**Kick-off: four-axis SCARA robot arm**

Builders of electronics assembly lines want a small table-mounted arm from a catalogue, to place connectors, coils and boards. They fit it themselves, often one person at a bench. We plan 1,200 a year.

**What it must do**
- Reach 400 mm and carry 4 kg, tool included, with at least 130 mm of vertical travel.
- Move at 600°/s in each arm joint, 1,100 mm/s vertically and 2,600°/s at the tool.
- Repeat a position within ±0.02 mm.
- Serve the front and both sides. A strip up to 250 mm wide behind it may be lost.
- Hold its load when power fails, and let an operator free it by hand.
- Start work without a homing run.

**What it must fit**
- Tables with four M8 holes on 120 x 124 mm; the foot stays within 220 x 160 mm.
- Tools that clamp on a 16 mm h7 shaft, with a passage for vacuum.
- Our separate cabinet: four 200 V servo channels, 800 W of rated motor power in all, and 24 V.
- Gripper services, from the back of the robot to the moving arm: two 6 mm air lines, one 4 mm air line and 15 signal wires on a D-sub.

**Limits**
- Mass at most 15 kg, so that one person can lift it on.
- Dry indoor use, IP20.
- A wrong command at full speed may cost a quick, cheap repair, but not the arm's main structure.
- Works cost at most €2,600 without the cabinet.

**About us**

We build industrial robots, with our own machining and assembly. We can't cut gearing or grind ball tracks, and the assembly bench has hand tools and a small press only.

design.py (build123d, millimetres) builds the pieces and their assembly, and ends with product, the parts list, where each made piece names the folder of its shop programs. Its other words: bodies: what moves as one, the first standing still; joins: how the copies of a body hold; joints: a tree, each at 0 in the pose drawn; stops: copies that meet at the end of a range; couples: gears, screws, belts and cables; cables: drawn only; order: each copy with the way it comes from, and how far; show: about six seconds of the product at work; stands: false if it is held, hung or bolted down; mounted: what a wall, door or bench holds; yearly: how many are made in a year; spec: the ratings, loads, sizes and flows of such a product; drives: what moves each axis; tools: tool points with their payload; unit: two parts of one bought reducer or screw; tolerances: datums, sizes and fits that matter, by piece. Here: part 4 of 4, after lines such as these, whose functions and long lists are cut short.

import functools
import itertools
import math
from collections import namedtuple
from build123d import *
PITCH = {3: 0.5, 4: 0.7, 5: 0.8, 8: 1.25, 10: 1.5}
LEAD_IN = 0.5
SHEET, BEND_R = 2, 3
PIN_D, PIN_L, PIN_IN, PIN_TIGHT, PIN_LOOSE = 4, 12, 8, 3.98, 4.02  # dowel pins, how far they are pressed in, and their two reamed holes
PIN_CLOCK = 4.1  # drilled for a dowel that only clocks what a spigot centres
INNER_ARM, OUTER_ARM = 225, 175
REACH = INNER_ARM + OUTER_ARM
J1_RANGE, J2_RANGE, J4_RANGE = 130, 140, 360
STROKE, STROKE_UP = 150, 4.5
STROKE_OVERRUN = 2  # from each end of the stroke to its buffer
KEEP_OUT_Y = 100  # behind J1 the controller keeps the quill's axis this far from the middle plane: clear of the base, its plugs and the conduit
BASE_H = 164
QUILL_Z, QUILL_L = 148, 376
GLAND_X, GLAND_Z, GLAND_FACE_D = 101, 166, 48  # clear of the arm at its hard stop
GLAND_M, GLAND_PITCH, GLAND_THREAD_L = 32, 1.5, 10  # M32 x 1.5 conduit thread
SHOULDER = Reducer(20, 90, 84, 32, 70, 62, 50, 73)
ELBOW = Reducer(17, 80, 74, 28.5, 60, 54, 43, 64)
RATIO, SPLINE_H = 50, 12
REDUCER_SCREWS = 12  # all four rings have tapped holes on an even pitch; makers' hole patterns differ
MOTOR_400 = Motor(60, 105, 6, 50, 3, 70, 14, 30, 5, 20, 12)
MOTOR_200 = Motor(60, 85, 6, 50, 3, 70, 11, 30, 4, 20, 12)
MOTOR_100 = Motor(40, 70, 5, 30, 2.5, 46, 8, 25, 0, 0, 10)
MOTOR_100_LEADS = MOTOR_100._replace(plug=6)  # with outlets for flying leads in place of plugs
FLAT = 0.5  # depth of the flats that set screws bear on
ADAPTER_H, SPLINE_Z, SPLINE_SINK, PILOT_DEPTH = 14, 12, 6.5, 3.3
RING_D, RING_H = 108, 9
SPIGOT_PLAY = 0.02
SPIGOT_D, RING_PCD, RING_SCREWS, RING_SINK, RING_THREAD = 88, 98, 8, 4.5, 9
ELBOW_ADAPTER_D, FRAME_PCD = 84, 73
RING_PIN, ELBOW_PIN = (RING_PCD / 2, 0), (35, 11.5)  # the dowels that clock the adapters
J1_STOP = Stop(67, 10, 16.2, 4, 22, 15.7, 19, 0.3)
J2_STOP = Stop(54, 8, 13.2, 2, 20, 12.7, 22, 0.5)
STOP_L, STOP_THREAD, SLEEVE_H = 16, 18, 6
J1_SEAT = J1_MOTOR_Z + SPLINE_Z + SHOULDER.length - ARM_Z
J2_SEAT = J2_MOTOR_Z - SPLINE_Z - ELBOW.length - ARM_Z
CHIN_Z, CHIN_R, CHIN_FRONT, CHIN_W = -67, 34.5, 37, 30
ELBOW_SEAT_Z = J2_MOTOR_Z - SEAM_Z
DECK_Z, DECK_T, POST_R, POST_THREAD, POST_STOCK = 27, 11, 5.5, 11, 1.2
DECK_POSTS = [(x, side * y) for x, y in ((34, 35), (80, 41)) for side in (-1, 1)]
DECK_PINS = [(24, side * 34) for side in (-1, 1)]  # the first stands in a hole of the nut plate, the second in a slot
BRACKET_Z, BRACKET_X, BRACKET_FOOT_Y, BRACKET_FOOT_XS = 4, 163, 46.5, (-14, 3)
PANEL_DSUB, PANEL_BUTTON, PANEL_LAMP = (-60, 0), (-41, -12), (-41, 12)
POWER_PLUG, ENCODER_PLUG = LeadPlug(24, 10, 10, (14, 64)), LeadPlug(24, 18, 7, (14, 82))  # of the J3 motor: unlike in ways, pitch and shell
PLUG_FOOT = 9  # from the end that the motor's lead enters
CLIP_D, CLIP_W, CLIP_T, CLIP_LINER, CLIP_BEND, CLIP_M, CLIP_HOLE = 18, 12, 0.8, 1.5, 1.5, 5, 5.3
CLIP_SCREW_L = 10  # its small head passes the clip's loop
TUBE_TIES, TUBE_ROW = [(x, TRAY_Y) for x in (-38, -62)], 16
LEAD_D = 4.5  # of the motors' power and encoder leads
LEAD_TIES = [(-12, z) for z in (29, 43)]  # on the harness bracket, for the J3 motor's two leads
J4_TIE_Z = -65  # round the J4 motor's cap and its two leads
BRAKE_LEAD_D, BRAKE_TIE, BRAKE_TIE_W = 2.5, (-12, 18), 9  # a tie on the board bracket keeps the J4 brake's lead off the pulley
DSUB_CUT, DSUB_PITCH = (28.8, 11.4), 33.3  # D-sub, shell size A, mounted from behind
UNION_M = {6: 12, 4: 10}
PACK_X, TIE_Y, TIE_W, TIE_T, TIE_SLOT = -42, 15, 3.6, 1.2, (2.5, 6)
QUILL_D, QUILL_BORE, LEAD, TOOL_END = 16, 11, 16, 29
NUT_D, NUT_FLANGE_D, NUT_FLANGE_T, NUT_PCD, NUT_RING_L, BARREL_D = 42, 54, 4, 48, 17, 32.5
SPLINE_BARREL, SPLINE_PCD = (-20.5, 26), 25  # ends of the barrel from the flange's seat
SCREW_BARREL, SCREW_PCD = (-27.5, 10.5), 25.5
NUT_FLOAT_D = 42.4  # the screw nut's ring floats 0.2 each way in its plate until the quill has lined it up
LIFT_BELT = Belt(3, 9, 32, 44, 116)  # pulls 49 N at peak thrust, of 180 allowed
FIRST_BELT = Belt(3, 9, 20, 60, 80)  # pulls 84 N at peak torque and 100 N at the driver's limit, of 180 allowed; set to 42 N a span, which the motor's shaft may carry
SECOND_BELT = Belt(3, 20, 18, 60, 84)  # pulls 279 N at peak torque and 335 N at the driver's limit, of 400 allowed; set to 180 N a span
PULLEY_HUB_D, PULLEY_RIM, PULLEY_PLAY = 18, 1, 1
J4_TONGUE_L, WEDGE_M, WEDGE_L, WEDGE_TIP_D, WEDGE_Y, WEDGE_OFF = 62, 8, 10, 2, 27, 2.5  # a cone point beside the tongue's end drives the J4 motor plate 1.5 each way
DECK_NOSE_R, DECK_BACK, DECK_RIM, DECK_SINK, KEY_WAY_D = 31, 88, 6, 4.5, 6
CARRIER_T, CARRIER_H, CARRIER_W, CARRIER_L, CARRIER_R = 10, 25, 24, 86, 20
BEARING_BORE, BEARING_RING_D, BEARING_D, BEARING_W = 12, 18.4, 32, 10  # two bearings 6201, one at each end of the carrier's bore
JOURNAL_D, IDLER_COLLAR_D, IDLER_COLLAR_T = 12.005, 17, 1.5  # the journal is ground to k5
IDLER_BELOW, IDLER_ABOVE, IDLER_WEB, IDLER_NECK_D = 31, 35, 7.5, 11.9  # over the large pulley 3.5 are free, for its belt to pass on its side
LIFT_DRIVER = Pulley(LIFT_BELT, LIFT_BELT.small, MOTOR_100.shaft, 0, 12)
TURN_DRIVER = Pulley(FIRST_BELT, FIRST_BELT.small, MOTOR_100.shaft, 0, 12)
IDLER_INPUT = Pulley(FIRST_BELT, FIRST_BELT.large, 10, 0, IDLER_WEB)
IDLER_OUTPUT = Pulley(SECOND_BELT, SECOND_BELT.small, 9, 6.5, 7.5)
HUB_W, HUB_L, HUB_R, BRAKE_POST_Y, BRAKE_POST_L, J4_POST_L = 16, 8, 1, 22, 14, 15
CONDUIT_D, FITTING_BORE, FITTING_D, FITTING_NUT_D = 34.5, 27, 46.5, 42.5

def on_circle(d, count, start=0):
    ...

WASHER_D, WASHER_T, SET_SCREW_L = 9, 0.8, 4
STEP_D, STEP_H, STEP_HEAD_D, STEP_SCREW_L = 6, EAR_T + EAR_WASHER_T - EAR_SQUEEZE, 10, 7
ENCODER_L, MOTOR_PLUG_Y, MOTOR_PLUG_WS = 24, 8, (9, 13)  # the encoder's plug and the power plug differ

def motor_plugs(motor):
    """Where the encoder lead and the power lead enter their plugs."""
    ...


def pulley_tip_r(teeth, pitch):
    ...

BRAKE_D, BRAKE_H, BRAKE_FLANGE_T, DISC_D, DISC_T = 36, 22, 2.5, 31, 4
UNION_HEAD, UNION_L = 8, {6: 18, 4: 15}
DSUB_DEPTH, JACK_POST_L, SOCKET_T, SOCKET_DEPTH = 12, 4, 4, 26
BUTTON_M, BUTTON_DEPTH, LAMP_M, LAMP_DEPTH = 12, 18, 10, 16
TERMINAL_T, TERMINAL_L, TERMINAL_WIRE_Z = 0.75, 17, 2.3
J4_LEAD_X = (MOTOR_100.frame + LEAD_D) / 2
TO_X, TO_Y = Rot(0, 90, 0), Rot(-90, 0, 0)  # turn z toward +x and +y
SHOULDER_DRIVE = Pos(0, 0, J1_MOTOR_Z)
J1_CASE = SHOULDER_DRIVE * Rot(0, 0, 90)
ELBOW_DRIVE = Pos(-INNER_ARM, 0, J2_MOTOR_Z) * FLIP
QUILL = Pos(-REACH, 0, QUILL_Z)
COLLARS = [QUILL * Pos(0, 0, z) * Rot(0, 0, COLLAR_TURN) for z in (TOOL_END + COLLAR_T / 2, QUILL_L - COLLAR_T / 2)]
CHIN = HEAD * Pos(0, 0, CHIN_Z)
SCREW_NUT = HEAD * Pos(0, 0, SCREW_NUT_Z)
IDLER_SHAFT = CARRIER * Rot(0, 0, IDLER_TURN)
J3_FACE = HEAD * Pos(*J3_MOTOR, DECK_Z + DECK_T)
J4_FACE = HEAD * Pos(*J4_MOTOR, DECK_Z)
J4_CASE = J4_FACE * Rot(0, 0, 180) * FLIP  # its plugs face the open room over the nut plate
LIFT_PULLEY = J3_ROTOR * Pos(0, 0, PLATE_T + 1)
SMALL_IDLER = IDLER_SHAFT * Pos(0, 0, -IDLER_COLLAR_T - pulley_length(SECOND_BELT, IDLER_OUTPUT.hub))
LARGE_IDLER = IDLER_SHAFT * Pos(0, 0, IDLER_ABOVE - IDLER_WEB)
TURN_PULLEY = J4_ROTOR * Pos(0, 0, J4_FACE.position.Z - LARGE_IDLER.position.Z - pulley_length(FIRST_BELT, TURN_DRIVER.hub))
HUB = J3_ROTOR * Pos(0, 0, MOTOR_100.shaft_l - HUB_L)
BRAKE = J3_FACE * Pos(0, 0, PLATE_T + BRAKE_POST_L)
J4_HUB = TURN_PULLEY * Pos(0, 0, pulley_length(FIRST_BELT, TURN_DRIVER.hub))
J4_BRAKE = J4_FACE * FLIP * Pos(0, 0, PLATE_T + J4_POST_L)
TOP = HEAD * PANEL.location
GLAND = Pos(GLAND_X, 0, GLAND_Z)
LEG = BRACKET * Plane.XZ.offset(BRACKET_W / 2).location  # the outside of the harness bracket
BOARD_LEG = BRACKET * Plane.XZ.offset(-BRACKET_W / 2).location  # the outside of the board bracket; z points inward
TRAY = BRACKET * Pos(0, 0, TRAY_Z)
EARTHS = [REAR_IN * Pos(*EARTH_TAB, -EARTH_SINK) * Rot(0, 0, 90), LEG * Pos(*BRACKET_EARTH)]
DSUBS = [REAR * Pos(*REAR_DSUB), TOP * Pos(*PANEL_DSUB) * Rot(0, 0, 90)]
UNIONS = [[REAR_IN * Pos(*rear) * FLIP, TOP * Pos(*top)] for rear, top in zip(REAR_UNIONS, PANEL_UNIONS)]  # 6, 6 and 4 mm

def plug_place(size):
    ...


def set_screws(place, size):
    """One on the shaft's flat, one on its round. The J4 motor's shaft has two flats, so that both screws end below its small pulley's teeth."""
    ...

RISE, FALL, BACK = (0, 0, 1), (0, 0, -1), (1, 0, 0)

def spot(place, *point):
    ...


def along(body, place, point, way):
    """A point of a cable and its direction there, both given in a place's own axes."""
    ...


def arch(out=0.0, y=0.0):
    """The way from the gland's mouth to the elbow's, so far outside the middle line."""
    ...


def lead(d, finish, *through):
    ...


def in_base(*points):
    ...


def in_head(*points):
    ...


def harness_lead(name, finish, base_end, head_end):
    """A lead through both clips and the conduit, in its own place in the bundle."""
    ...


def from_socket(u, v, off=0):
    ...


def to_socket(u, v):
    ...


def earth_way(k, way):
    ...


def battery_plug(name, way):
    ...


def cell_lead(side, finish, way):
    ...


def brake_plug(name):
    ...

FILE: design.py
def brake_outlet(place):
    return along("outer arm", place, (BRAKE_D / 2, 0, BRAKE_H - 8), BACK)


def motor_plug(body, place, motor, k, way=RISE, deep=0):
    x, y, z = motor_plugs(motor)[k]
    return along(body, place, (x, y, z + deep), way)


def lead_plug_end(size, side):
    """The harness enters a plug of the J3 motor from behind (1), and the motor's lead from the front (-1)."""
    return along("outer arm", plug_place(size), ((1 + side) * size.length / 2 - PLUG_FOOT, 0, size.height / 2), (-side, 0, 0))


def j3_lead(k, finish, plug, below, above):
    """The motor's own lead: up the harness bracket through both ties, clear of plate and belt."""
    ties = [along("outer arm", LEG, (x + (k - 0.5) * LEAD_D, z, -SHEET - LEAD_D / 2), (0, 1, 0)) for x, z in LEAD_TIES]
    return lead(LEAD_D, finish, motor_plug("outer arm", J3_FACE, MOTOR_100_LEADS, k, RISE, ENCODER_L - 6), *below, *ties, *above, lead_plug_end(plug, -1))


def j4_end(k):
    """Through the tie round the J4 motor, and into its plug."""
    _, y, z = motor_plugs(MOTOR_100)[k]
    return [along("outer arm", J4_CASE, (J4_LEAD_X, y, height), RISE) for height in (J4_TIE_Z, z)]


def air_tube(k, tube, beside, base_way, to_tray, from_tray):
    """beside: its place in the row on the tray."""
    rear, top = UNIONS[k]
    ties = [along("outer arm", TRAY, (x, y + beside, SHEET + tube / 2), (-1, 0, 0)) for x, y in TUBE_TIES]
    return harness_lead(f"air {k + 1}", "blue plastic", [along("base", rear, (0, 0, 0), RISE), along("base", rear, (0, 0, UNION_HEAD), RISE), *base_way],
                        [*to_tray, *ties, *from_tray, along("outer arm", top, (0, 0, -UNION_L[tube]), RISE), along("outer arm", top, (0, 0, 6 - UNION_L[tube]), RISE)])


def earth_terminal(body, k, way):
    return along(body, EARTHS[k], (TERMINAL_L, 0, TERMINAL_WIRE_Z), way)


def motor_earths(axis, k, core_way, drain_way):
    """Where a motor lead is stripped, behind the socket, its earth core and its drain wire leave it for two terminals of the earth block."""
    u, v = PHASES[axis]
    return [lead(d, finish, from_socket(u + side, v + 3, 3), *way, earth_way(k + row, FALL))
            for d, finish, side, row, way in ((1.6, EARTH, -1, 0, core_way), (1.2, "black plastic", 1, 6, drain_way))]


# Conduit, fittings, user panel and leads are made up on the bench as one harness. In the outer arm each lead ends in a plug that fits one place only. In the base the encoder leads do;
# the others end in crimped contacts, which pass the gland's hole and click into the two sockets, or in ferrules for the earth block.
# The leads have service loops behind the rear panel; they are drawn the short way
POWER, SIGNAL, EARTH, WIRE = "orange plastic", "grey plastic", "green plastic", "red plastic"
PHASES = {"J3": (-12, -8), "J2": (-4, -8), "J4": (4, -8), "J1": (12, -8)}  # where each motor lead ends on the socket's power module
CABLES = [
    lead(CONDUIT_D, "black plastic", *arch()),
    lead(LEAD_D, POWER, motor_plug("base", J1_CASE, MOTOR_400, 1, FALL), *in_base((5, 26, 35), (39, 35, 48), (58, 33, 64), (69, 30, 72)), to_socket(*PHASES["J1"])),
    lead(LEAD_D, SIGNAL, motor_plug("base", J1_CASE, MOTOR_400, 0, FALL), *in_base((21, 26, 35), (71, 42, 52), (82, 36, 64), (79, 23, 74)), battery_plug("J1", FALL)),
    lead(5, SIGNAL, battery_plug("cabinet", RISE), *in_base((77, -8, 80), (92, -2, 95)), to_socket(-10, 6)),
    cell_lead(-1, WIRE, in_base((78, 0, 89))), cell_lead(1, "black plastic", in_base((82, 5, 77))),
    lead(2.5, EARTH, from_socket(12, 22), *in_base((83, 18, 117)), earth_way(5, FALL)),
    lead(2.5, EARTH, earth_terminal("base", 0, BACK), *in_base((113, -24, 146), (96, -19, 137), (87, -14, 123)), earth_way(6, FALL)),
    *motor_earths("J3", 1, in_base((83, -12, 93), (78, -7, 103)), in_base((88, -7, 95), (81, -5, 103))),
    *motor_earths("J2", 2, in_base((83, 6, 100), (78, 2, 109)), in_base((83, 6, 95), (80, 5, 100))),
    *motor_earths("J4", 3, in_base((85, 10, 101), (82, 10, 106)), in_base((89, 13, 94), (84, 12, 99))),
    *motor_earths("J1", 4, in_base((87, 19, 97), (83, 18, 104)), in_base((85, 19, 95), (82, 18, 99))),
    harness_lead("earth", EARTH, [earth_way(0, RISE), *in_base((85, -8, 120))], [*in_head((188, -18, 77), (197, -25, 66), (198, -36, 50)), earth_terminal("outer arm", 1, (-1, 0, 0))]),
    harness_lead("J2 power", POWER, [from_socket(*PHASES["J2"]), *in_base((85, 9, 89), (79, 8, 101))], [*in_head((188, -4, 69)), motor_plug("outer arm", ELBOW_DRIVE, MOTOR_200, 1)]),
    harness_lead("J2 encoder", SIGNAL, [battery_plug("J2", RISE), *in_base((79, -16, 93), (86, -6, 116))], [*in_head((175, -4, 82)), motor_plug("outer arm", ELBOW_DRIVE, MOTOR_200, 0)]),
    harness_lead("J3 power", POWER, [from_socket(*PHASES["J3"]), *in_base((87, 1, 90), (83, 2, 103))], [*in_head((186, 10, 71), (208, -5, 67), (207, -22, 67)), lead_plug_end(POWER_PLUG, 1)]),
    harness_lead("J3 encoder", SIGNAL, [battery_plug("J3", RISE), *in_base((80, -5, 90), (89, -13, 104))], [*in_head((176, 2, 75), (205, -2, 75), (207, -23, 83)), lead_plug_end(ENCODER_PLUG, 1)]),
    j3_lead(0, SIGNAL, ENCODER_PLUG, in_head((142, -31, 13)), in_head((150, -31, 74))),
    j3_lead(1, POWER, POWER_PLUG, in_head((140, -17, 8), (152, -30, 23)), in_head((157, -31, 63))),
    harness_lead("J4 power", POWER, [from_socket(*PHASES["J4"]), *in_base((88, 15, 90), (84, 15, 102))], [*in_head((159, 11, 90), (147, 19, 88), (128, 35, 116), (109, 36, 117)), *j4_end(1)]),
    harness_lead("J4 encoder", SIGNAL, [battery_plug("J4", RISE), *in_base((78, 20, 91), (87, 22, 102))], [*in_head((152, 9, 83), (143, 21, 79), (135, 39, 96), (113, 31, 115)), *j4_end(0)]),
    harness_lead("brake", SIGNAL, [from_socket(0, 4), *in_base((93, 8, 99), (88, 7, 107))], [*in_head((166, 5, 93), (164, 9, 86)), brake_plug("harness")]),
    harness_lead("user", SIGNAL, [along("base", DSUBS[0], (13, 0, 2 - DSUB_DEPTH), (1, 0, 0)), *in_base((114, 36, 126), (103, 36, 110), (96, 22, 104), (97, 7, 111))],
                 [*in_head((152, 2, 91), (139, 2, 86), (118, -1, 95), (107, -1, 104)), along("outer arm", DSUBS[1], (0, 0, -DSUB_DEPTH), RISE)]),
    air_tube(0, 6, -5, in_base((107, -20, 104), (99, -11, 114)), in_head((158, -8, 93), (151, -12, 87), (135, -16, 86)), in_head((84, -14, 87), (73, -11, 95))),
    air_tube(1, 6, 5, in_base((105, -22, 83), (97, -19, 93)), in_head((160, 0, 92), (149, -4, 85), (132, -6, 86)), in_head((82, 0, 86), (72, 7, 94))),
    air_tube(2, 4, 0, in_base((105, -26, 65), (102, -32, 86), (104, -31, 99)), in_head((152, -6, 92), (135, -11, 87)), in_head((89, -8, 90))),
    lead(BRAKE_LEAD_D, WIRE, brake_outlet(BRAKE), *in_head((158, -11, 59)), brake_plug("J3 brake")),
    lead(BRAKE_LEAD_D, WIRE, brake_outlet(J4_BRAKE), *in_head((148, 27, 5)), along("outer arm", BOARD_LEG, (*BRAKE_TIE, SHEET + BRAKE_LEAD_D / 2), (0, 1, 0)),
         *in_head((145, 26, 36), (140, 5, 32), (141, -11, 41), (153, -8, 52)), brake_plug("J4 brake")),
    lead(2.5, "black plastic", along("outer arm", TOP, (*PANEL_BUTTON, -BUTTON_DEPTH), FALL), *in_head((140, 6, 89), (145, 7, 84), (154, 7, 78)), brake_plug("button")),
    lead(2.5, "white plastic", along("outer arm", TOP, (*PANEL_LAMP, -LAMP_DEPTH), FALL), *in_head((133, 8, 95), (138, 7, 87), (150, 9, 76)), brake_plug("lamp")),
]

# ---------------------------------------------------------------- product


def copies(name, first, last):
    return [f"{name}-{k}" for k in range(first, last + 1)]


def one(*names):
    return [f"{name}-1" for name in names]


def made(material, finish):
    return {"material": material, "finish": finish}


def bought(name, material, finish, grams, *threads, **more):
    return {"bought": name, "material": material, "finish": finish, "grams": grams, **({"threads": list(threads)} if threads else {}), **more}


def standard(size, *names):
    return {name: {"bought": size} for name in names}


def thread(d, start, end, at=(0, 0), male=False, pitch=None):
    return {"male": male, "d": d, "pitch": pitch or PITCH[d], "from": [*at, start], "to": [*at, end]}


def tapped(d, start, end, places):
    return [thread(d, start, end, (round(x, 3), round(y, 3))) for x, y in places]


def servo(axis, motor, watts, torque, grams, more=""):
    name = f"AC servo motor {watts} W, 200 V, {torque} N m, 3000 rpm (6000 at most), {motor.frame} mm frame, with oil seal and 17-bit absolute encoder{more}"
    end = [thread(4, motor.shaft_l, motor.shaft_l - 11)] if motor.key else []
    return {f"{axis} motor": bought(name, "aluminium", "black paint", grams[0]), f"{axis} rotor": bought(name, "steel", "steel", grams[1], *end)}


def strain_wave(axis, reducer, torque, grams):
    name = f"strain wave reducer, hat unit {reducer.size} with crossed roller bearing, {RATIO} to 1, {torque} N m"
    return {f"{axis} circular spline": bought(name, "alloy steel", "steel", grams[0], *tapped(3, 0, 7.5, on_circle(reducer.spline_pcd, REDUCER_SCREWS))),
            f"{axis} flexspline": bought(name, "alloy steel", "steel", grams[1], *tapped(3, reducer.length, reducer.length - 7.5, on_circle(reducer.pcd, REDUCER_SCREWS))),
            f"{axis} wave generator": bought(name, "alloy steel", "steel", grams[2])}


def pulley_entry(size, grams):
    z, bore, reach = size.grip / 2, size.bore / 2 - FLAT, PULLEY_HUB_D / 2 if size.hub else pulley_tip_r(size.teeth, size.belt.pitch) - 1.5
    screws = [{"male": False, "d": 4, "pitch": PITCH[4], "from": [x * bore, y * bore, z], "to": [x * reach, y * reach, z]} for x, y in ((1, 0), (0, 1))]
    return bought(f"timing pulley 3GT, {size.teeth} teeth, {size.belt.width} mm belt, bore {size.bore}", "aluminium 6061", "aluminium", grams, *screws)


def nut_pulley_entry(belt, pcd, grams):
    return bought(f"timing pulley 3GT, {belt.large} teeth, {belt.width} mm belt, with stepped bore {BARREL_D} H7 and four side holes on {pcd}", "aluminium 6061", "aluminium", grams)


def belt_entry(belt, grams):
    return bought(f"timing belt 3GT, {belt.pitch} mm pitch, {belt.width} wide, endless, {belt.teeth * belt.pitch} long, {belt.teeth} teeth", "rubber", "black rubber", grams, flexible=True)


def washer_screw_entry(length, grams, washer="washer"):
    return bought(f"socket cap screw M4 x {length} with captive {washer}, 12.9", "steel", "black steel", grams, thread(4, 0, WASHER_T - length, male=True))


def standoff_entry(length, grams):
    return bought(f"threaded hexagon pillar M3 x {length} with a 6 mm stud, nickel plated", "brass", "nickel", grams, thread(3, 0, -6, male=True), thread(3, length, length - min(length - 1, 7)))


def stop_sleeve_entry(stop, finish, grams):
    return bought(f"polyurethane buffer sleeve {stop.sleeve_d} x {stop.sleeve_bore} x {SLEEVE_H}, 90 Shore A", "rubber", finish, grams)


def tie_entry(length, grams):
    return bought(f"cable tie {TIE_W} x {length}, heat-stabilised nylon, 180 N", "PA6", "black plastic", grams, flexible=True)


def nut_entry(m, pitch, across_flats, height, grams):
    return bought(f"hex lock nut M{m}x{pitch}, {across_flats} across flats, {height} high", "brass", "nickel", grams, thread(m, 0, height, pitch=pitch))


def union_entry(tube, grams):
    return bought(f"push-in bulkhead union M{UNION_M[tube]}x1, {tube} mm tube, 10 bar", "brass", "nickel", grams, thread(UNION_M[tube], 0, 3 - UNION_L[tube], male=True, pitch=1))


SCREW_SPLINE = f"ball screw spline shaft {QUILL_D} x {LEAD}, hollow, {QUILL_L} long, ends machined, with rotary ball screw nut in its angular contact bearing"
SPLINE_NUT = f"rotary ball spline nut {QUILL_D} in its angular contact bearing"
P_CLIP = f"P-clip {CLIP_D} mm, band {CLIP_W} wide, rubber-lined steel, M{CLIP_M}"
HOLDING_BRAKE = "spring-applied brake 0.32 N m, 24 V 6 W, for a 16 mm square hub"
SWIVEL, STRAIGHT_SWIVEL = "swivel conduit elbow 45 degrees, NW29, M32x1.5", "straight swivel conduit fitting NW29, M32x1.5"
CAST, BAR, STEEL_SHEET = "aluminium A356", "aluminium 6061-T6", "steel DC01"
MADE = {
    "Base": made(CAST, "white paint"),
    "Inner arm": made(CAST, "white paint"),
    "Outer arm frame": made(CAST, "white paint"),
    "Cover": made("ABS", "white plastic"),
    "Nose cover": made("ABS", "white plastic"),
    "Shoulder adapter": made(BAR, "white paint"),
    "Elbow adapter": made(BAR, "aluminium"),
    "Arm lid": made("aluminium 5052-H32", "white paint"),
    "J1 stop block": made(BAR, "white paint"),
    "Nut plate": made(BAR, "aluminium"),
    "J3 motor plate": made(STEEL_SHEET, "zinc steel"),
    "J4 motor plate": made(STEEL_SHEET, "zinc steel"),
    "Idler carrier": made(BAR, "aluminium"),
    "Idler shaft": made("steel C45", "steel"),
    "Brake hub": made("steel C45", "blackened steel"),
    "Stop collar": made("stainless steel 303", "stainless steel"),
    "Stroke buffer": made("rubber NBR", "black rubber"),
    "User panel": made(STEEL_SHEET, "black paint"),
    "Rear panel": made(STEEL_SHEET, "zinc steel"),
    "Harness bracket": made("structural steel S355", "zinc steel"),
    "Board bracket": made("structural steel S355", "zinc steel"),
    "Clamp plate": made("structural steel S355", "zinc steel"),
    "Battery shelf": made(STEEL_SHEET, "zinc steel"),
    "Battery pad": made("rubber NBR", "black rubber"),
    "Battery board": made("FR4", "green plastic"),
    "Brake board": made("FR4", "green plastic"),
}
BOUGHT = {
    **servo("J1", MOTOR_400, 400, 1.27, (950, 350)),
    **servo("J2", MOTOR_200, 200, 0.64, (690, 210)),
    **servo("J3", MOTOR_100_LEADS, 100, 0.32, (415, 85), ", on flying leads"),
    **servo("J4", MOTOR_100, 100, 0.32, (415, 85), ", two flats on the shaft"),
    **strain_wave("J1", SHOULDER, 25, (330, 400, 120)),
    **strain_wave("J2", ELBOW, 16, (290, 240, 100)),
    "J1 key": bought("parallel key DIN6885 A 5 x 5 x 20, steel C45", "steel C45", "steel", 3.7),
    "J2 key": bought("parallel key DIN6885 A 4 x 4 x 20, steel C45", "steel C45", "steel", 2.4),
    "Quill": bought(SCREW_SPLINE, "hardened steel", "steel", 280),
    "Screw nut": bought(SCREW_SPLINE, "hardened steel", "steel", 130, *tapped(3, SCREW_BARREL[1], SCREW_BARREL[1] - 7.5, on_circle(SCREW_PCD, 4))),
    "Screw nut bearing": bought(SCREW_SPLINE, "hardened steel", "steel", 80),
    "Spline nut": bought(SPLINE_NUT, "hardened steel", "steel", 120, *tapped(3, SPLINE_BARREL[1], SPLINE_BARREL[1] - 7.5, on_circle(SPLINE_PCD, 4))),
    "Spline nut bearing": bought(SPLINE_NUT, "hardened steel", "steel", 80),
    "J3 motor pulley": pulley_entry(LIFT_DRIVER, 20),
    "J4 motor pulley": pulley_entry(TURN_DRIVER, 7),
    "Large idler pulley": pulley_entry(IDLER_INPUT, 54),
    "Small idler pulley": pulley_entry(IDLER_OUTPUT, 11),
    "Spline nut pulley": nut_pulley_entry(SECOND_BELT, SPLINE_PCD, 82),
    "Screw nut pulley": nut_pulley_entry(LIFT_BELT, SCREW_PCD, 32),
    "J3 belt": belt_entry(LIFT_BELT, 7),
    "J4 motor belt": belt_entry(FIRST_BELT, 5),
    "J4 output belt": belt_entry(SECOND_BELT, 12),
    "J3 brake": bought(HOLDING_BRAKE, "mild steel S235", "zinc steel", 125),
    "J3 brake disc": bought(HOLDING_BRAKE, "friction lining", "black plastic", 5),
    "J4 brake": bought(HOLDING_BRAKE, "mild steel S235", "zinc steel", 125),
    "J4 brake disc": bought(HOLDING_BRAKE, "friction lining", "black plastic", 5),
    "J1 stop buffer": stop_sleeve_entry(J1_STOP, "black rubber", 0.7),
    "J2 stop buffer": stop_sleeve_entry(J2_STOP, "white plastic", 1.8),
    "Drop buffer": bought("polyurethane spring tube 30 x 18 x 30, 90 Shore A", "rubber", "black rubber", 16),
    "Thrust washer": bought("thrust washer 18 x 32 x 1.5, steel backed, PTFE faced, ISO 6525", "steel", "grey plastic", 6),
    "Quill snap ring": bought("round wire snap ring DIN 7993 A16, on a shaft 16, wire 1.6", "spring steel", "steel", 0.73, flexible=True),
    "Bore circlip": bought("bore circlip DIN 472 32 x 1.2, groove 33.7 x 1.3", "spring steel", "blackened spring steel", 2.3, flexible=True),
    "Idler spacer": bought("bearing spacer ring 12 x 17 x 5, faces ground", "steel", "steel", 4.4),
    "J4 tension screw, thread lock": bought("cone point socket set screw ISO 4027 M8 x 10, 45H", "steel", "black steel", 2.9, thread(WEDGE_M, 0, (WEDGE_M - WEDGE_TIP_D) / 2 - WEDGE_L, male=True)),
    "Shaft circlip": bought("shaft circlip DIN 471 12 x 1, groove 11.5 x 1.1", "spring steel", "blackened spring steel", 0.5, flexible=True),
    "Carrier screw": washer_screw_entry(20, 3.2),
    "J4 plate screw": washer_screw_entry(16, 2.8),
    "J3 plate screw": washer_screw_entry(12, 2.4),
    "Earth screw": washer_screw_entry(8, 2, "toothed lock washer"),
    "Cover screw": bought("low-head stepped screw M4, step 6 x 4.6, head 10, with locking patch", "steel", "zinc steel", 2.4, thread(4, 0, -STEP_SCREW_L, male=True)),
    "Cover washer": bought("rubber washer 6 x 10 x 2, EPDM", "rubber", "black rubber", 0.12),
    "Cover seal": bought("self-adhesive closed-cell foam strip 3 x 2, EPDM, 630 long", "foam", "black rubber", 0.6),
    "Brake post": standoff_entry(BRAKE_POST_L, 3.1),
    "J4 brake post": standoff_entry(J4_POST_L, 3.3),
    "Jack post": standoff_entry(JACK_POST_L, 1),
    "Conduit gland": bought(STRAIGHT_SWIVEL, "PA6", "black plastic", 6, thread(GLAND_M, 0, -GLAND_THREAD_L, male=True, pitch=GLAND_PITCH)),
    "Gland swivel": bought(STRAIGHT_SWIVEL, "PA6", "black plastic", 23),
    "Swivel socket": bought(SWIVEL, "PA6", "black plastic", 18, thread(GLAND_M, 0, -GLAND_THREAD_L, male=True, pitch=GLAND_PITCH)),
    "Swivel elbow": bought(SWIVEL, "PA6", "black plastic", 44),
    "Swivel nut": nut_entry(GLAND_M, GLAND_PITCH, 36, 4, 12),
    "Air union 6": union_entry(6, 18),
    "Union nut 6": nut_entry(UNION_M[6], 1, 14, 4, 2),
    "Air union 4": union_entry(4, 12),
    "Union nut 4": nut_entry(UNION_M[4], 1, 12, 4, 1.5),
    "Brake release button": bought("flush stainless push button M12, momentary, 24 V 2 A", "stainless steel", "stainless steel", 8, thread(BUTTON_M, 0, -12, male=True, pitch=0.75)),
    "Button nut": nut_entry(BUTTON_M, 0.75, 14, 3, 1.5),
    "Status lamp": bought("panel indicator lamp 10 mm, LED, 24 V DC, white", "brass", "nickel", 6, thread(LAMP_M, 0, -LAMP_DEPTH, male=True, pitch=0.75)),
    "Lamp nut": nut_entry(LAMP_M, 0.75, 13, 2, 1.2),
    "User socket": bought("D-sub socket, 15 contacts, 5 A, with M3 threaded flange", "steel", "nickel", 9, *tapped(3, -SHEET, -SHEET - 4, [(-DSUB_PITCH / 2, 0), (DSUB_PITCH / 2, 0)])),
    "Robot cable socket": bought("heavy-duty panel socket size 6B, modules of 12 and 17 contacts and earth, 250 V 10 A", "aluminium", "grey paint", 130),
    "Encoder battery": bought("battery pack 3.6 V 9.6 Ah, 4 primary lithium cells ER14505 with fuse and diodes, lead and plug", "plastic", "blue plastic", 85),
    "Battery tie": bought("releasable nylon cable tie, 3.6 wide, 160 long", "PA6", "white plastic", 0.8, flexible=True),
    "Air line tie": tie_entry(140, 0.4),
    "J3 lead tie": tie_entry(140, 0.3),
    "J4 lead tie": tie_entry(200, 0.9),
    "Brake lead tie": tie_entry(140, 0.3),
    "Harness clip band": bought(P_CLIP, "zinc steel", "zinc steel", 7.3),
    "Clip screw, thread lock": bought(f"socket cap screw M{CLIP_M} x {CLIP_SCREW_L} with small head 7, key 3, 10.9", "steel", "black steel", 2.6, thread(CLIP_M, 0, -CLIP_SCREW_L, male=True)),
    "Harness clip liner": bought(P_CLIP, "rubber", "black rubber", 1.9, flexible=True),
    "Earth block": bought("push-in earth distribution block, 12 ways, 0.14 to 1.5 mm2, 17.5 A, green-yellow, with two screw flanges", "PA6", "green plastic", 16),
    "Earth terminal": bought("insulated ring lug M4 for 1.5 mm2", "copper, tinned", "tin", 0.6),
    "J3 power plug": bought("latching in-line plug and socket, 2 x 2 ways at 3 mm, 600 V 5 A, with snap-in foot for a 5.4 hole in 2 mm sheet", "PA6", "white plastic", 3.5),
    "J3 encoder plug": bought("latching in-line plug and socket, 7 ways in a row at 2.5 mm, 250 V 3 A, with snap-in foot for a 5.4 hole in 2 mm sheet", "PA6", "black plastic", 3.5),
    **standard("ORING 50x1.5", "J1 adapter seal"),
    **standard("ORING 43x1.5", "J2 adapter seal"),
    **standard("ORING 73x1.5", "J1 output seal"),
    **standard("ORING 64x1.5", "J2 output seal"),
    **standard("BEARING 6201", "Idler bearing inner ring", "Idler bearing outer ring"),
    **standard("ISO2338 4x12", "Dowel pin"),
    **standard("ISO4762 M3x10", "Nut flange screw", "Stop block screw, thread lock"),
    **standard("ISO4762 M3x12", "Circular spline screw", "Flexspline screw", "Pulley screw", "Collar screw, thread lock", "Nose screw"),
    **standard("ISO4762 M4x10", "Quill motor screw"),
    **standard("ISO4762 M4x12", "Adapter screw", "Arm motor screw", "Shaft end screw, thread lock"),
    **standard("ISO4762 M4x16", "Nut plate screw"),
    **standard("ISO4762 M5x16", "Frame screw"),
    **standard("ISO4762 M8x16", "Stop screw, thread lock"),
    **standard("ISO4762 M10x16", "J1 stop screw, thread lock"),
    **standard("ISO7380 M3x8", "Lid screw", "Brake screw", "Board screw", "Earth block screw, thread lock"),
    **standard("ISO7380 M4x8", "Rear panel screw", "Shelf screw", "User panel screw", "Clamp plate screw, thread lock"),
    **standard("ISO7380 M4x10", "Bracket screw, thread lock", "Socket screw"),
    **standard("ISO4026 M4x20", "Jack screw, thread lock"),
    **standard("ISO4026 M4x4", "Idler set screw", "J3 set screw", "J4 set screw", "Hub set screw"),
    **standard("CLINCH M3", "Earth block nut"),
    **standard("CLINCH M4", "Panel nut", "Earth nut", "Socket nut", "Shelf nut", "Clamp plate nut"),

    **standard("CLINCH M5", "Clip nut"),
    **standard("STANDOFF M3x8", "Board standoff"),
}


def fits(datums, *features, faces=()):
    """Each feature: a point on its skin, its band, and the zone that its axis lies in. Each face: a point on it, and how far it may lie off its place."""
    rounds = [{"at": at, "size": band, "position": zone, "ra": 1.6} for at, band, zone in features]
    return {"general": "ISO 2768-mK", "datums": datums, "features": rounds + [{"at": at, "place": place} for at, place in faces]}


SPLINE_SEAT_Z = (SPLINE_Z + ADAPTER_H - LEAD_IN) / 2
SPIGOT_SKIN, ELBOW_RIM_SKIN = [0, (SPIGOT_D - SPIGOT_PLAY) / 2, 3], [0, (ELBOW_ADAPTER_D - SPIGOT_PLAY) / 2, 3]
TOLERANCES = {
    "Base": fits([[0, 0, 0], [SPIGOT_D / 2, 0, BASE_H - 3]], ([SPIGOT_D / 2, 0, BASE_H - 3], "H7", 0.1)),
    "Shoulder adapter": fits([[0, RING_D / 2 - 2, ADAPTER_H - RING_H], SPIGOT_SKIN], (SPIGOT_SKIN, "h7", 0.03), ([0, SHOULDER.spline_d / 2, SPLINE_SEAT_Z], "H7", 0.03), ([0, MOTOR_400.pilot / 2, 2.5], "H7", 0.03)),
    # The J2 axis: the three seats that carry it are each parallel within 0.04 or 0.05, which is 0.3 of height at the quill at worst; the adapter's rim has 0.02 to 0.09 of play in the frame
    "Elbow adapter": fits([[0, 31.5, 0], ELBOW_RIM_SKIN], (ELBOW_RIM_SKIN, "h7", 0.03), ([0, ELBOW.spline_d / 2, SPLINE_SEAT_Z], "H7", 0.03), ([*on_circle(MOTOR_200.pilot, 1, 15)[0], 2], "H7", 0.03),
                          ([ELBOW_PIN[0] + PIN_TIGHT / 2, -ELBOW_PIN[1], 4], "H7", 0.05), faces=[([*on_circle(ELBOW.spline_pcd, 1, 15)[0], SPLINE_Z], 0.02)]),
    "Inner arm": fits([[0, SHOULDER.od / 2 - 0.5, J1_SEAT], [0, SHOULDER.od / 2, J1_SEAT - 5]], ([0, SHOULDER.od / 2, J1_SEAT - 5], "H7", 0.05), ([-INNER_ARM, ELBOW.od / 2, J2_SEAT + 5], "H7", 0.1),
                      faces=[([-INNER_ARM, ELBOW.od / 2 - 0.5, J2_SEAT], 0.025)]),
    "Idler shaft": fits([[0, JOURNAL_D / 2, BEARING_W]], ([0, JOURNAL_D / 2, BEARING_W], [-0.004, 0.004], 0.02),  # 12 k5
                        ([0, IDLER_OUTPUT.bore / 2, -IDLER_BELOW / 2], "h7", 0.03), ([0, IDLER_INPUT.bore / 2, IDLER_ABOVE - IDLER_WEB / 2], "h7", 0.03)),
    "Idler carrier": fits([[0, CARRIER_R - 1, 0], [0, BEARING_D / 2, BEARING_W / 2]], ([0, BEARING_D / 2, BEARING_W / 2], "H7", 0.05)),
    # The dowels bring the screw nut's seat within 0.12 of the spline nut at worst; its ring floats 0.2, and is screwed down where the quill has set it
    "Outer arm frame": fits([[0, NUT_FLANGE_D / 2, CHIN_Z], [0, NUT_D / 2, CHIN_Z + 8], [OUTER_ARM, ELBOW_ADAPTER_D / 2, ELBOW_SEAT_Z - 4]], ([0, NUT_D / 2, CHIN_Z + 8], "H7", 0.03),
                            ([OUTER_ARM, ELBOW_ADAPTER_D / 2, ELBOW_SEAT_Z - 4], "H7", 0.05), ([OUTER_ARM + ELBOW_PIN[0] + PIN_CLOCK / 2, ELBOW_PIN[1], ELBOW_SEAT_Z + 3], "H11", 0.05),
                            *[([x + PIN_TIGHT / 2, y, DECK_Z - 4], "H7", 0.05) for x, y in DECK_PINS],
                            faces=[([OUTER_ARM, ELBOW_ADAPTER_D / 2 - 1, ELBOW_SEAT_Z], 0.02), *[([x + 4, y, DECK_Z], 0.02) for x, y in DECK_POSTS]]),
    "Nut plate": fits([[DECK_BACK / 2, 0, 0], [DECK_PINS[0][0] + PIN_LOOSE / 2, DECK_PINS[0][1], 3]], ([DECK_PINS[0][0] + PIN_LOOSE / 2, DECK_PINS[0][1], 3], "H7", 0.05), ([0, NUT_FLOAT_D / 2, 3], "H9", 0.05),
                      faces=[([NUT_PCD / 2, 0, DECK_T - NUT_FLANGE_T], 0.02)]),
}


def put(names, way=None, travel=30):
    return {"put": names, **({"from": [round(v, 4) for v in way], "travel": travel} if way else {})}


def axis_of(place, way=RISE):
    return along("", place, (0, 0, 0), way)[2]


def group(name, *steps):
    return {"group": name, "steps": list(steps)}


def screw_in(name, first, places):
    """Set screws, each along its own axis."""
    return [put([f"{name}-{first + k}"], axis_of(place), 30) for k, place in enumerate(places)]


def arm_drive(axis, k, adapter, out, *first_fitted):
    """A motor and its reducer on their adapter; out is the way that the shaft points."""
    rear, first = tuple(-v for v in out), REDUCER_SCREWS * (k - 1) + 1
    return [group(f"{axis} motor", put(one(f"{axis} motor", f"{axis} rotor")), put(one(f"{axis} key"), BACK, 10)),
            group(f"{axis} drive", put(one(adapter)), *first_fitted, put([f"{axis} adapter seal-1"], out, 10),
                  put(one(f"{axis} circular spline", f"{axis} flexspline", f"{axis} wave generator"), out, 20),  # the wave generator is screwed to the shaft first and goes in with the motor
                  put(copies("Circular spline screw", first, first + REDUCER_SCREWS - 1), rear), put([f"{axis} adapter seal-2"], rear, 10), put([f"@{axis} motor"], rear, 40),
                  put(copies("Arm motor screw", 4 * k - 3, 4 * k), rear, 120), put([f"Shaft end screw, thread lock-{k}"], out))]


def looped(belt):
    return {"put": one(belt), "in_place": "wound"}  # it is laid on slack, and tightened by sliding its plate


def tied(names):
    return {"put": names, "in_place": "tied"}


def clip_on(k):
    """The clip is closed round the harness, and screwed down."""
    return [put([f"Harness clip band-{k}", f"Harness clip liner-{k}"], BACK, 60), put([f"Clip screw, thread lock-{k}"], BACK, 60)]


def hinge(name, on, moves, place, limit=None, **more):
    return {"name": name, "type": "hinge", "on": on, "moves": moves, "at": spot(place, 0, 0, 0), "axis": list(RISE), **({"range": [-limit, limit]} if limit else {}), **more}


def pose(j1, j2, j3, j4, seconds):
    """The conduit turns both swivels until they face each other."""
    elbow = Vector(-INNER_ARM, 0).rotate(Axis.Z, j1) + Vector(BRACKET_X - OUTER_ARM, 0).rotate(Axis.Z, j1 + j2)
    heading = round(math.degrees(math.atan2(-elbow.Y, GLAND_X - elbow.X)))
    return {"move": {"J1": j1, "J2": j2, "J3": j3, "J4": j4, "gland swivel": heading, "elbow swivel": heading - j1 - j2}, "seconds": seconds}


FRONT, LEFT, RIGHT = (-1, 0, 0), (0, 1, 0), (0, -1, 0)
ABOVE_PANEL, BELOW_PANEL = axis_of(TOP), axis_of(TOP, FALL)
# The screws of the reducers, adapters, motors, nuts and pulleys, and all set screws, go in with medium thread lock too; those of the ABS covers have a dry locking patch.
ORDER = [
    *arm_drive("J1", 1, "Shoulder adapter", RISE),
    *arm_drive("J2", 2, "Elbow adapter", FALL, put(["Dowel pin-2"], RISE)),
    group("inner arm", put(one("Inner arm")), put(one("Arm lid"), FALL), put(copies("Lid screw", 1, 4), FALL), put(one("Stop screw, thread lock"), RISE), put(one("J2 stop buffer"), RISE),
          put(copies("J1 stop block", 1, 2), FALL), put(copies("Stop block screw, thread lock", 1, 2), FALL)),
    # Each idler bearing is pressed on by its inner ring while the shaft's collar is backed; the outer rings slide in the carrier, so no force passes the balls.
    group("idler shaft", put(one("Idler shaft")), put(one("Idler bearing inner ring", "Idler bearing outer ring"), RISE, 45), put(one("Idler spacer"), RISE)),
    group("idler", put(one("Idler carrier")), put(["Bore circlip-1"], FALL), put(["Bore circlip-2"], RISE), put(["@idler shaft"], FALL, 50),
          put(["Idler bearing inner ring-2", "Idler bearing outer ring-2"], RISE), put(one("Shaft circlip"), RISE),
          put(one("Small idler pulley"), FALL), *screw_in("Idler set screw", 1, set_screws(SMALL_IDLER, IDLER_OUTPUT)),
          put(one("Large idler pulley"), RISE), *screw_in("Idler set screw", 3, set_screws(LARGE_IDLER, IDLER_INPUT))),
    group("J4 drive", put(one("J4 motor plate")), put(one("J4 motor", "J4 rotor"), RISE), put(copies("Quill motor screw", 3, 4), RISE, 80),
          put(one("J4 motor pulley"), FALL), *screw_in("J4 set screw", 1, set_screws(TURN_PULLEY, TURN_DRIVER)),
          put(["Brake hub-2"], FALL), *screw_in("Hub set screw", 2, [J4_HUB * TO_X]), put(copies("J4 brake post", 1, 2), FALL),
          looped("J4 motor belt"), put(one("J4 brake", "J4 brake disc"), FALL), put(copies("Brake screw", 3, 4), FALL)),
    group("nut plate", put(one("Nut plate")), put(["@J4 drive"], BACK, 50), put(copies("J4 plate screw", 1, 3), RISE), put(one("J4 tension screw, thread lock"), RISE)),
    group("J3 drive", put(one("J3 motor plate")), put(one("J3 motor", "J3 rotor"), FALL), put(copies("Quill motor screw", 1, 2), FALL, 80),
          put(one("J3 motor pulley"), RISE), *screw_in("J3 set screw", 1, set_screws(LIFT_PULLEY, LIFT_DRIVER)),
          put(one("Brake hub"), RISE), *screw_in("Hub set screw", 1, [HUB * TO_X])),
    group("clamp plate", put(one("Clamp plate")), put(copies("Clamp plate nut", 1, 2), LEFT, 10), put(one("Clip nut"), FRONT, 10)),
    group("harness bracket", put(one("Harness bracket")), put([f"Panel nut-{k}" for k in (1, 3, 5, 7)], BELOW_PANEL, 10), put(one("Earth nut"), LEFT, 10),
          put(one("J3 power plug", "J3 encoder plug"), LEFT), put(["@clamp plate"], LEFT), put(copies("Clamp plate screw, thread lock", 1, 2), RIGHT)),
    group("board bracket", put(one("Board bracket")), put([f"Panel nut-{k}" for k in (2, 4, 6, 8)], BELOW_PANEL, 10), put(copies("Board standoff", 5, 8), LEFT, 15),
          put(one("Brake board"), RIGHT), put(copies("Board screw", 5, 8), RIGHT)),
    group("user panel", put(one("User panel")), put(one("Swivel socket", "Swivel elbow"), ABOVE_PANEL), put(one("Swivel nut"), BELOW_PANEL),
          put(["Air union 6-2", "Air union 6-4", "Air union 4-2", *one("Brake release button", "Status lamp")], ABOVE_PANEL),
          put(["Union nut 6-2", "Union nut 6-4", "Union nut 4-2", *one("Button nut", "Lamp nut")], BELOW_PANEL),
          put(["User socket-2"], BELOW_PANEL), put(copies("Jack post", 3, 4), ABOVE_PANEL)),
    group("battery shelf", put(one("Battery shelf")), put(copies("Shelf nut", 1, 2), FRONT, 10), put(copies("Earth block nut", 1, 2), FRONT, 10),
          put(copies("Board standoff", 1, 4), FRONT, 15), put(one("Battery board"), BACK), put(copies("Board screw", 1, 4), BACK),
          put(one("Earth block"), BACK), put(copies("Earth block screw, thread lock", 1, 2), BACK),
          put(one("Battery pad"), RISE, 70), put(one("Encoder battery"), RISE, 70), tied(copies("Battery tie", 1, 2))),
    group("rear panel", put(one("Rear panel")), put(copies("Socket nut", 1, 4), FRONT, 10), put(one("Robot cable socket"), BACK), put(copies("Socket screw", 1, 4), BACK),
          put(["Air union 6-1", "Air union 6-3", "Air union 4-1"], FRONT), put(["Union nut 6-1", "Union nut 6-3", "Union nut 4-1"], BACK),
          put(one("User socket"), FRONT), put(copies("Jack post", 1, 2), BACK), put(["@battery shelf"], FRONT), put(copies("Shelf screw", 1, 2), BACK)),
    put(one("Base")), put(one("Dowel pin"), RISE), put(one("J1 stop screw, thread lock"), RISE), put(one("J1 stop buffer"), RISE),
    put(["@J1 drive"], RISE, 130), put(copies("Adapter screw", 1, RING_SCREWS), RISE, 50),
    put(one("J1 output seal"), RISE), put(["@inner arm"], RISE, 50), put(copies("Flexspline screw", 1, REDUCER_SCREWS), RISE),
    put(one("J2 output seal"), RISE, 40), put(["@J2 drive"], RISE, 40), put(copies("Flexspline screw", REDUCER_SCREWS + 1, 2 * REDUCER_SCREWS), FALL),
    put(one("Outer arm frame"), RISE, 110), put(copies("Frame screw", 1, 4), RISE, 100), put(copies("Dowel pin", 3, 4), RISE), put(one("Cover seal"), RISE, 60),
    put(one("Spline nut bearing", "Spline nut"), FALL, 40), put(copies("Nut flange screw", 1, 6), FALL),
    put(one("Spline nut pulley"), RISE, 70), put(copies("Pulley screw", 1, 4), RISE, 70),
    # Both jack screws are turned in evenly until the belt's span sounds its note; then the carrier is clamped. The cone screw sets the J4 motor belt likewise.
    put(["@idler"], RISE, 80), looped("J4 output belt"), {"put": copies("Jack screw, thread lock", 1, 2), "path": [[45, 0, 0], [0, 0, 80]]}, put(copies("Carrier screw", 1, 2), RISE, 60),
    # The J4 motor belt hangs on the motor's pulley, and its slack loop is led down over the idler. In service the motor lifts out of its brake, and the belt passes over the idler, under the plates.
    put(["@nut plate"], RISE, 60), put(copies("Nut plate screw", 1, 4), RISE),
    # With the screw nut's flange screws loose the quill is run from end to end, which lines the two nuts up; they are then tightened crosswise, and its drag is checked.
    put(one("Quill", "Screw nut", "Screw nut bearing"), RISE, 180), put(copies("Nut flange screw", 7, 12), RISE),
    put(one("Screw nut pulley"), RISE, 210), put(copies("Pulley screw", 5, 8), RISE, 50),
    put(["@J3 drive"], RISE, 90), looped("J3 belt"), put(copies("J3 plate screw", 1, 3), RISE),
    put(copies("Brake post", 1, 2), RISE), put(one("J3 brake", "J3 brake disc"), RISE), put(copies("Brake screw", 1, 2), RISE),
    put(one("Drop buffer"), RISE, 200), put(one("Thrust washer"), RISE, 170), put(one("Stroke buffer"), FALL, 50),
    put(one("Nose cover"), FALL, 75), put(copies("Nose screw", 1, 4), FALL), put(one("Stop collar"), FALL, 45), put(one("Collar screw, thread lock"), axis_of(COLLARS[0], LEFT)),
    put(["@harness bracket", "@board bracket"], RISE, 100), put(copies("Bracket screw, thread lock", 1, 4), RISE),
    # The harness comes with the user panel, and is plugged in and earthed in the outer arm while its base end still hangs free.
    put(["@user panel"], ABOVE_PANEL, 40), put(copies("User panel screw", 1, 4), ABOVE_PANEL, 25), *clip_on(2), put(["Earth terminal-2"], RIGHT), put(["Earth screw-2"], RIGHT),
    tied([*copies("Air line tie", 1, 2), *copies("J3 lead tie", 1, 2), *one("J4 lead tie", "Brake lead tie")]),
    # The cover's window is threaded over that free end and down the conduit. For service, with the quill run down, it slides back up the conduit; to change it, the unscrewed panel passes through the window.
    {"put": one("Cover"), "path": [[0, 0, 25], [8, 0, 0], [0, 0, 230]]}, put(copies("Cover washer", 1, 4), ABOVE_PANEL, 25), put(copies("Cover screw", 1, 4), ABOVE_PANEL, 25),
    # The collar is slid past the groove, and drawn up over the snap ring before it is clamped
    put(["Stop collar-2"], RISE), put(one("Quill snap ring"), RISE), put(["Collar screw, thread lock-2"], axis_of(COLLARS[1], LEFT)),
    # Only now is the harness led into the base, and connected to the open rear panel.
    put(one("Conduit gland", "Gland swivel"), RISE), *clip_on(1), put(one("Earth terminal"), BACK), put(one("Earth screw"), BACK), put(["@rear panel"], BACK, 90), put(copies("Rear panel screw", 1, 6), BACK),
]

J3_ENDS = [STROKE_UP - STROKE - STROKE_OVERRUN, STROKE_UP + STROKE_OVERRUN]  # buffer to buffer; the controller keeps to the stroke between

product = {
    "name": "Four-axis SCARA robot arm, 400 mm reach, 4 kg",
    "yearly": 1200,
    "pieces": {**{name: {"folder": name.lower().replace(" ", "_"), **entry} for name, entry in MADE.items()}, **BOUGHT},
    "bodies": {
        "base": one("Base"),
        "J1 rotor": one("J1 rotor", "J1 key", "J1 wave generator", "Shaft end screw, thread lock"),
        "inner arm": [*one("Inner arm", "Arm lid", "J1 flexspline", "J2 flexspline", "J1 output seal", "J2 output seal", "J2 stop buffer", "Stop screw, thread lock"),
                      *copies("Lid screw", 1, 4), *copies("Flexspline screw", 1, 24), *copies("J1 stop block", 1, 2), *copies("Stop block screw, thread lock", 1, 2)],
        "J2 rotor": [*one("J2 rotor", "J2 key", "J2 wave generator"), "Shaft end screw, thread lock-2"],
        "outer arm": [
            *one("Outer arm frame", "Elbow adapter", "J2 motor", "J2 circular spline", "Spline nut bearing", "Screw nut bearing", "Idler carrier", "Nut plate", "J3 motor plate", "J4 motor plate"),
            *one("J3 motor", "J4 motor", "J3 brake", "J4 brake", "J3 belt", "J4 motor belt", "J4 output belt", "Nose cover", "Cover", "Harness bracket", "Board bracket", "Brake board", "Cover seal"),
            *copies("Bore circlip", 1, 2), *copies("Dowel pin", 2, 4), *copies("Cover washer", 1, 4), *copies("Jack screw, thread lock", 1, 2),
            *one("J3 power plug", "J3 encoder plug", "Clamp plate", "Clip nut", "J4 lead tie", "Brake lead tie", "J4 tension screw, thread lock"),
            *[name for kind in ("Clamp plate nut", "Clamp plate screw, thread lock", "Air line tie", "J3 lead tie") for name in copies(kind, 1, 2)],
            *[f"{name}-2" for name in ("Harness clip band", "Harness clip liner", "Clip screw, thread lock")],
            *one("User panel", "Brake release button", "Button nut", "Status lamp", "Lamp nut", "Swivel socket", "Swivel nut", "Earth nut"), *copies("J2 adapter seal", 1, 2), *copies("Cover screw", 1, 4),
            *[f"{name}-2" for name in ("Earth terminal", "Earth screw", "Air union 6", "Union nut 6", "Air union 4", "Union nut 4", "User socket")], "Air union 6-4", "Union nut 6-4",
            *copies("Circular spline screw", 13, 24), *copies("Arm motor screw", 5, 8), *copies("Frame screw", 1, 4), *copies("Nut flange screw", 1, 12), *copies("Carrier screw", 1, 2),
            *copies("Idler bearing outer ring", 1, 2), *copies("Nut plate screw", 1, 4), *copies("J3 plate screw", 1, 3), *copies("J4 plate screw", 1, 3), *copies("Quill motor screw", 1, 4),
            *copies("Brake post", 1, 2), *copies("J4 brake post", 1, 2), *copies("Brake screw", 1, 4), *copies("Nose screw", 1, 4), *copies("Bracket screw, thread lock", 1, 4), *copies("Panel nut", 1, 8), *copies("User panel screw", 1, 4),
            *copies("Board standoff", 5, 8), *copies("Board screw", 5, 8), *copies("Jack post", 3, 4)],
        "spline nut": [*one("Spline nut", "Spline nut pulley", "Stroke buffer"), *copies("Pulley screw", 1, 4)],
        "quill": [*one("Quill", "Quill snap ring"), *copies("Stop collar", 1, 2), *copies("Collar screw, thread lock", 1, 2)],
        "screw nut": [*one("Screw nut", "Screw nut pulley", "Drop buffer", "Thrust washer"), *copies("Pulley screw", 5, 8)],
        "J3 rotor": [*one("J3 rotor", "J3 motor pulley", "Brake hub", "Hub set screw", "J3 brake disc"), *copies("J3 set screw", 1, 2)],
        "idler": [*one("Idler shaft", "Idler spacer", "Shaft circlip", "Small idler pulley", "Large idler pulley"), *copies("Idler bearing inner ring", 1, 2), *copies("Idler set screw", 1, 4)],
        "J4 rotor": [*one("J4 rotor", "J4 motor pulley", "J4 brake disc"), *copies("J4 set screw", 1, 2), "Brake hub-2", "Hub set screw-2"],
        "elbow": one("Swivel elbow"),
        "gland": one("Gland swivel"),
    },
    "joins": [
        *[[pin, piece, "press"] for pin, piece in zip(copies("Dowel pin", 1, 4), one("Base", "Elbow adapter", "Outer arm frame", "Outer arm frame"))],
        ["J1 stop buffer-1", "J1 stop screw, thread lock-1", "press"], ["J2 stop buffer-1", "Stop screw, thread lock-1", "press"],  # both are stretched on
        *[[f"Stop collar-{k}", "Quill-1", "clamp"] for k in (1, 2)],
        *[[f"Idler bearing inner ring-{k}", "Idler shaft-1", "press"] for k in (1, 2)],
        *[[tie, "Encoder battery-1", "tie"] for tie in copies("Battery tie", 1, 2)],  # each also passes through two slots of the shelf
        ["J4 lead tie-1", "J4 motor-1", "tie"],  # the other ties of the outer arm are closed loops, each captive in two slots
        ["Stroke buffer-1", "Spline nut-1", "glue"], ["Drop buffer-1", "Screw nut pulley-1", "glue"], ["Thrust washer-1", "Drop buffer-1", "glue"],
        ["Cover seal-1", "Outer arm frame-1", "glue"], ["Battery pad-1", "Battery shelf-1", "glue"],
        *[[nut, "Harness bracket-1", "press"] for nut in (*copies("Panel nut", 1, 8)[::2], "Earth nut-1")],
        *[[nut, "Board bracket-1", "press"] for nut in (*copies("Panel nut", 1, 8)[1::2], *copies("Board standoff", 5, 8))],
        *[[plug, "Harness bracket-1", "snap"] for plug in one("J3 power plug", "J3 encoder plug")],
        *[[nut, "Clamp plate-1", "press"] for nut in (*copies("Clamp plate nut", 1, 2), "Clip nut-1")],
        *[[nut, "Battery shelf-1", "press"] for nut in (*copies("Shelf nut", 1, 2), *copies("Earth block nut", 1, 2), *copies("Board standoff", 1, 4))],
        *[[nut, "Rear panel-1", "press"] for nut in copies("Socket nut", 1, 4)],
    ],
    "joints": [
        hinge("J1", "base", "inner arm", SHOULDER_DRIVE * Pos(0, 0, SPLINE_Z + SPLINE_H), J1_RANGE),
        hinge("J1 rotor", "base", "J1 rotor", SHOULDER_DRIVE),
        hinge("J2", "inner arm", "outer arm", ELBOW_DRIVE * Pos(0, 0, SPLINE_Z + SPLINE_H), J2_RANGE),
        hinge("J2 rotor", "outer arm", "J2 rotor", ELBOW_DRIVE),
        hinge("J4", "outer arm", "spline nut", CHIN, J4_RANGE),
        {"name": "J3", "type": "slide", "on": "spline nut", "moves": "quill", "at": spot(CHIN, 0, 0, 0), "axis": list(RISE), "range": J3_ENDS},
        hinge("screw nut", "outer arm", "screw nut", SCREW_NUT),
        hinge("J3 rotor", "outer arm", "J3 rotor", J3_FACE),
        hinge("idler", "outer arm", "idler", IDLER_SHAFT),
        hinge("J4 rotor", "outer arm", "J4 rotor", J4_FACE),
        hinge("elbow swivel", "outer arm", "elbow", TOP, 180, axis=ABOVE_PANEL, slack=True),
        hinge("gland swivel", "base", "gland", GLAND, 180, slack=True),
    ],
    "stops": [
        {"joint": "J3", "at": J3_ENDS[1], "between": ["Stop collar-1", "Stroke buffer-1"]},
        {"joint": "J3", "at": J3_ENDS[0], "between": ["Stop collar-2", "Thrust washer-1"]},
    ],
    "couples": [
        {"follows": "J1 rotor", "drive": "J1", "ratio": -RATIO, "between": one("J1 wave generator", "J1 flexspline"), "unit": True},
        {"follows": "J2 rotor", "drive": "J2", "ratio": RATIO, "between": one("J2 wave generator", "J2 flexspline"), "unit": True},
        {"follows": "screw nut", "drive": "J3", "ratio": -360 / LEAD, "between": one("Screw nut", "Quill"), "unit": True},
        {"follows": "J3 rotor", "drive": "screw nut", "between": one("J3 motor pulley", "Screw nut pulley"), "belt": "J3 belt-1"},
        {"follows": "idler", "drive": "J4", "between": one("Small idler pulley", "Spline nut pulley"), "belt": "J4 output belt-1"},
        {"follows": "J4 rotor", "drive": "idler", "between": one("J4 motor pulley", "Large idler pulley"), "belt": "J4 motor belt-1"},
    ],
    "drives": [
        {"joint": "J1", "by": one("J1 motor", "J1 rotor"), "rated": 25, "peak": 56, "speed": 600, "brake": False},
        {"joint": "J2", "by": one("J2 motor", "J2 rotor"), "rated": 16, "peak": 34, "speed": 600, "brake": False},
        {"joint": "J3", "by": one("J3 motor", "J3 rotor"), "rated": 150, "peak": 400, "speed": 1100, "brake": True, "with": "J4"},
        {"joint": "J4", "by": one("J4 motor", "J4 rotor"), "rated": 2.9, "peak": 8, "speed": 2600, "brake": True},
    ],
    "tools": [{"on": "Quill-1", "at": spot(QUILL, 0, 0, 0), "payload_kg": 4}],
    # Supplies, all from the cabinet through the robot cable socket (250 V, 10 A a contact):
    #   four servo drivers, 200 V three-phase: J1 2.8 A (8.5 at peak), J2 1.6 A (4.9), J3 and J4 1.1 A (3.3) each; one orange screened 4 x 0.5 mm2 lead to each motor
    #   5 V, 0.6 A, and four RS-485 pairs: grey lead to the battery board, which feeds each absolute encoder by a grey lead of its own
    #   screens: those of the encoder leads run through the battery board to the driver, and are earthed by the board's screws; each motor lead's has a drain wire to the earth block
    #   3.6 V from the encoder battery, 0.1 mA: through the battery board to the four encoders, for their turn counters; a new pack is plugged into the second socket before the old one is pulled
    #   24 V, 0.6 A, which a battery in the cabinet backs up in a power cut, the brake output and the lamp output: grey lead to the brake board, which feeds the J3 and J4 brakes (0.25 A and a red lead each), their release button and the status lamp,
    #     and clamps the coils at 37 V so that the brakes close fast
    #   protective earth: from the socket's earth contact to the earth block, where each wire has a terminal of its own: the green leads to the studs in the base and in the outer arm,
    #     the four motors' earth cores and their four drain wires, 11 of 12 ways; the frame, the panels and the shelf are bonded by bare seats
    # The stop button is on the cabinet: the drivers brake all four axes to rest, the brake output drops, and then the torque is taken off. On a fault or loss of power they short the windings, and those of J3 and J4 whenever their torque is off. The drivers of J1 and J2 cap the speed by the angle left before the stop.
    # For the user: 15 cores between the two D-sub sockets, and air tubes of 6, 6 and 4 mm between the unions.
    "cables": CABLES,
    "tolerances": TOLERANCES,
    "order": ORDER,
    "show": [
        pose(35, 50, 0, 90, 1.0), pose(35, 50, -130, 90, 0.6), pose(35, 50, 0, 90, 0.6),
        pose(-45, -75, 0, -180, 1.5), pose(-45, -75, -130, -180, 0.6), pose(-45, -75, 0, -180, 0.6), pose(0, 0, 0, 0, 1.1),
    ],
    "stands": False,
    "mounted": one("Base"),
    "spec": {"grams": 13000, "volts": 200, "watts": 800, "ip": 20, "keep_out": [[0, -KEEP_OUT_Y, 0], [REACH, KEEP_OUT_Y, QUILL_Z + QUILL_L]]},
}
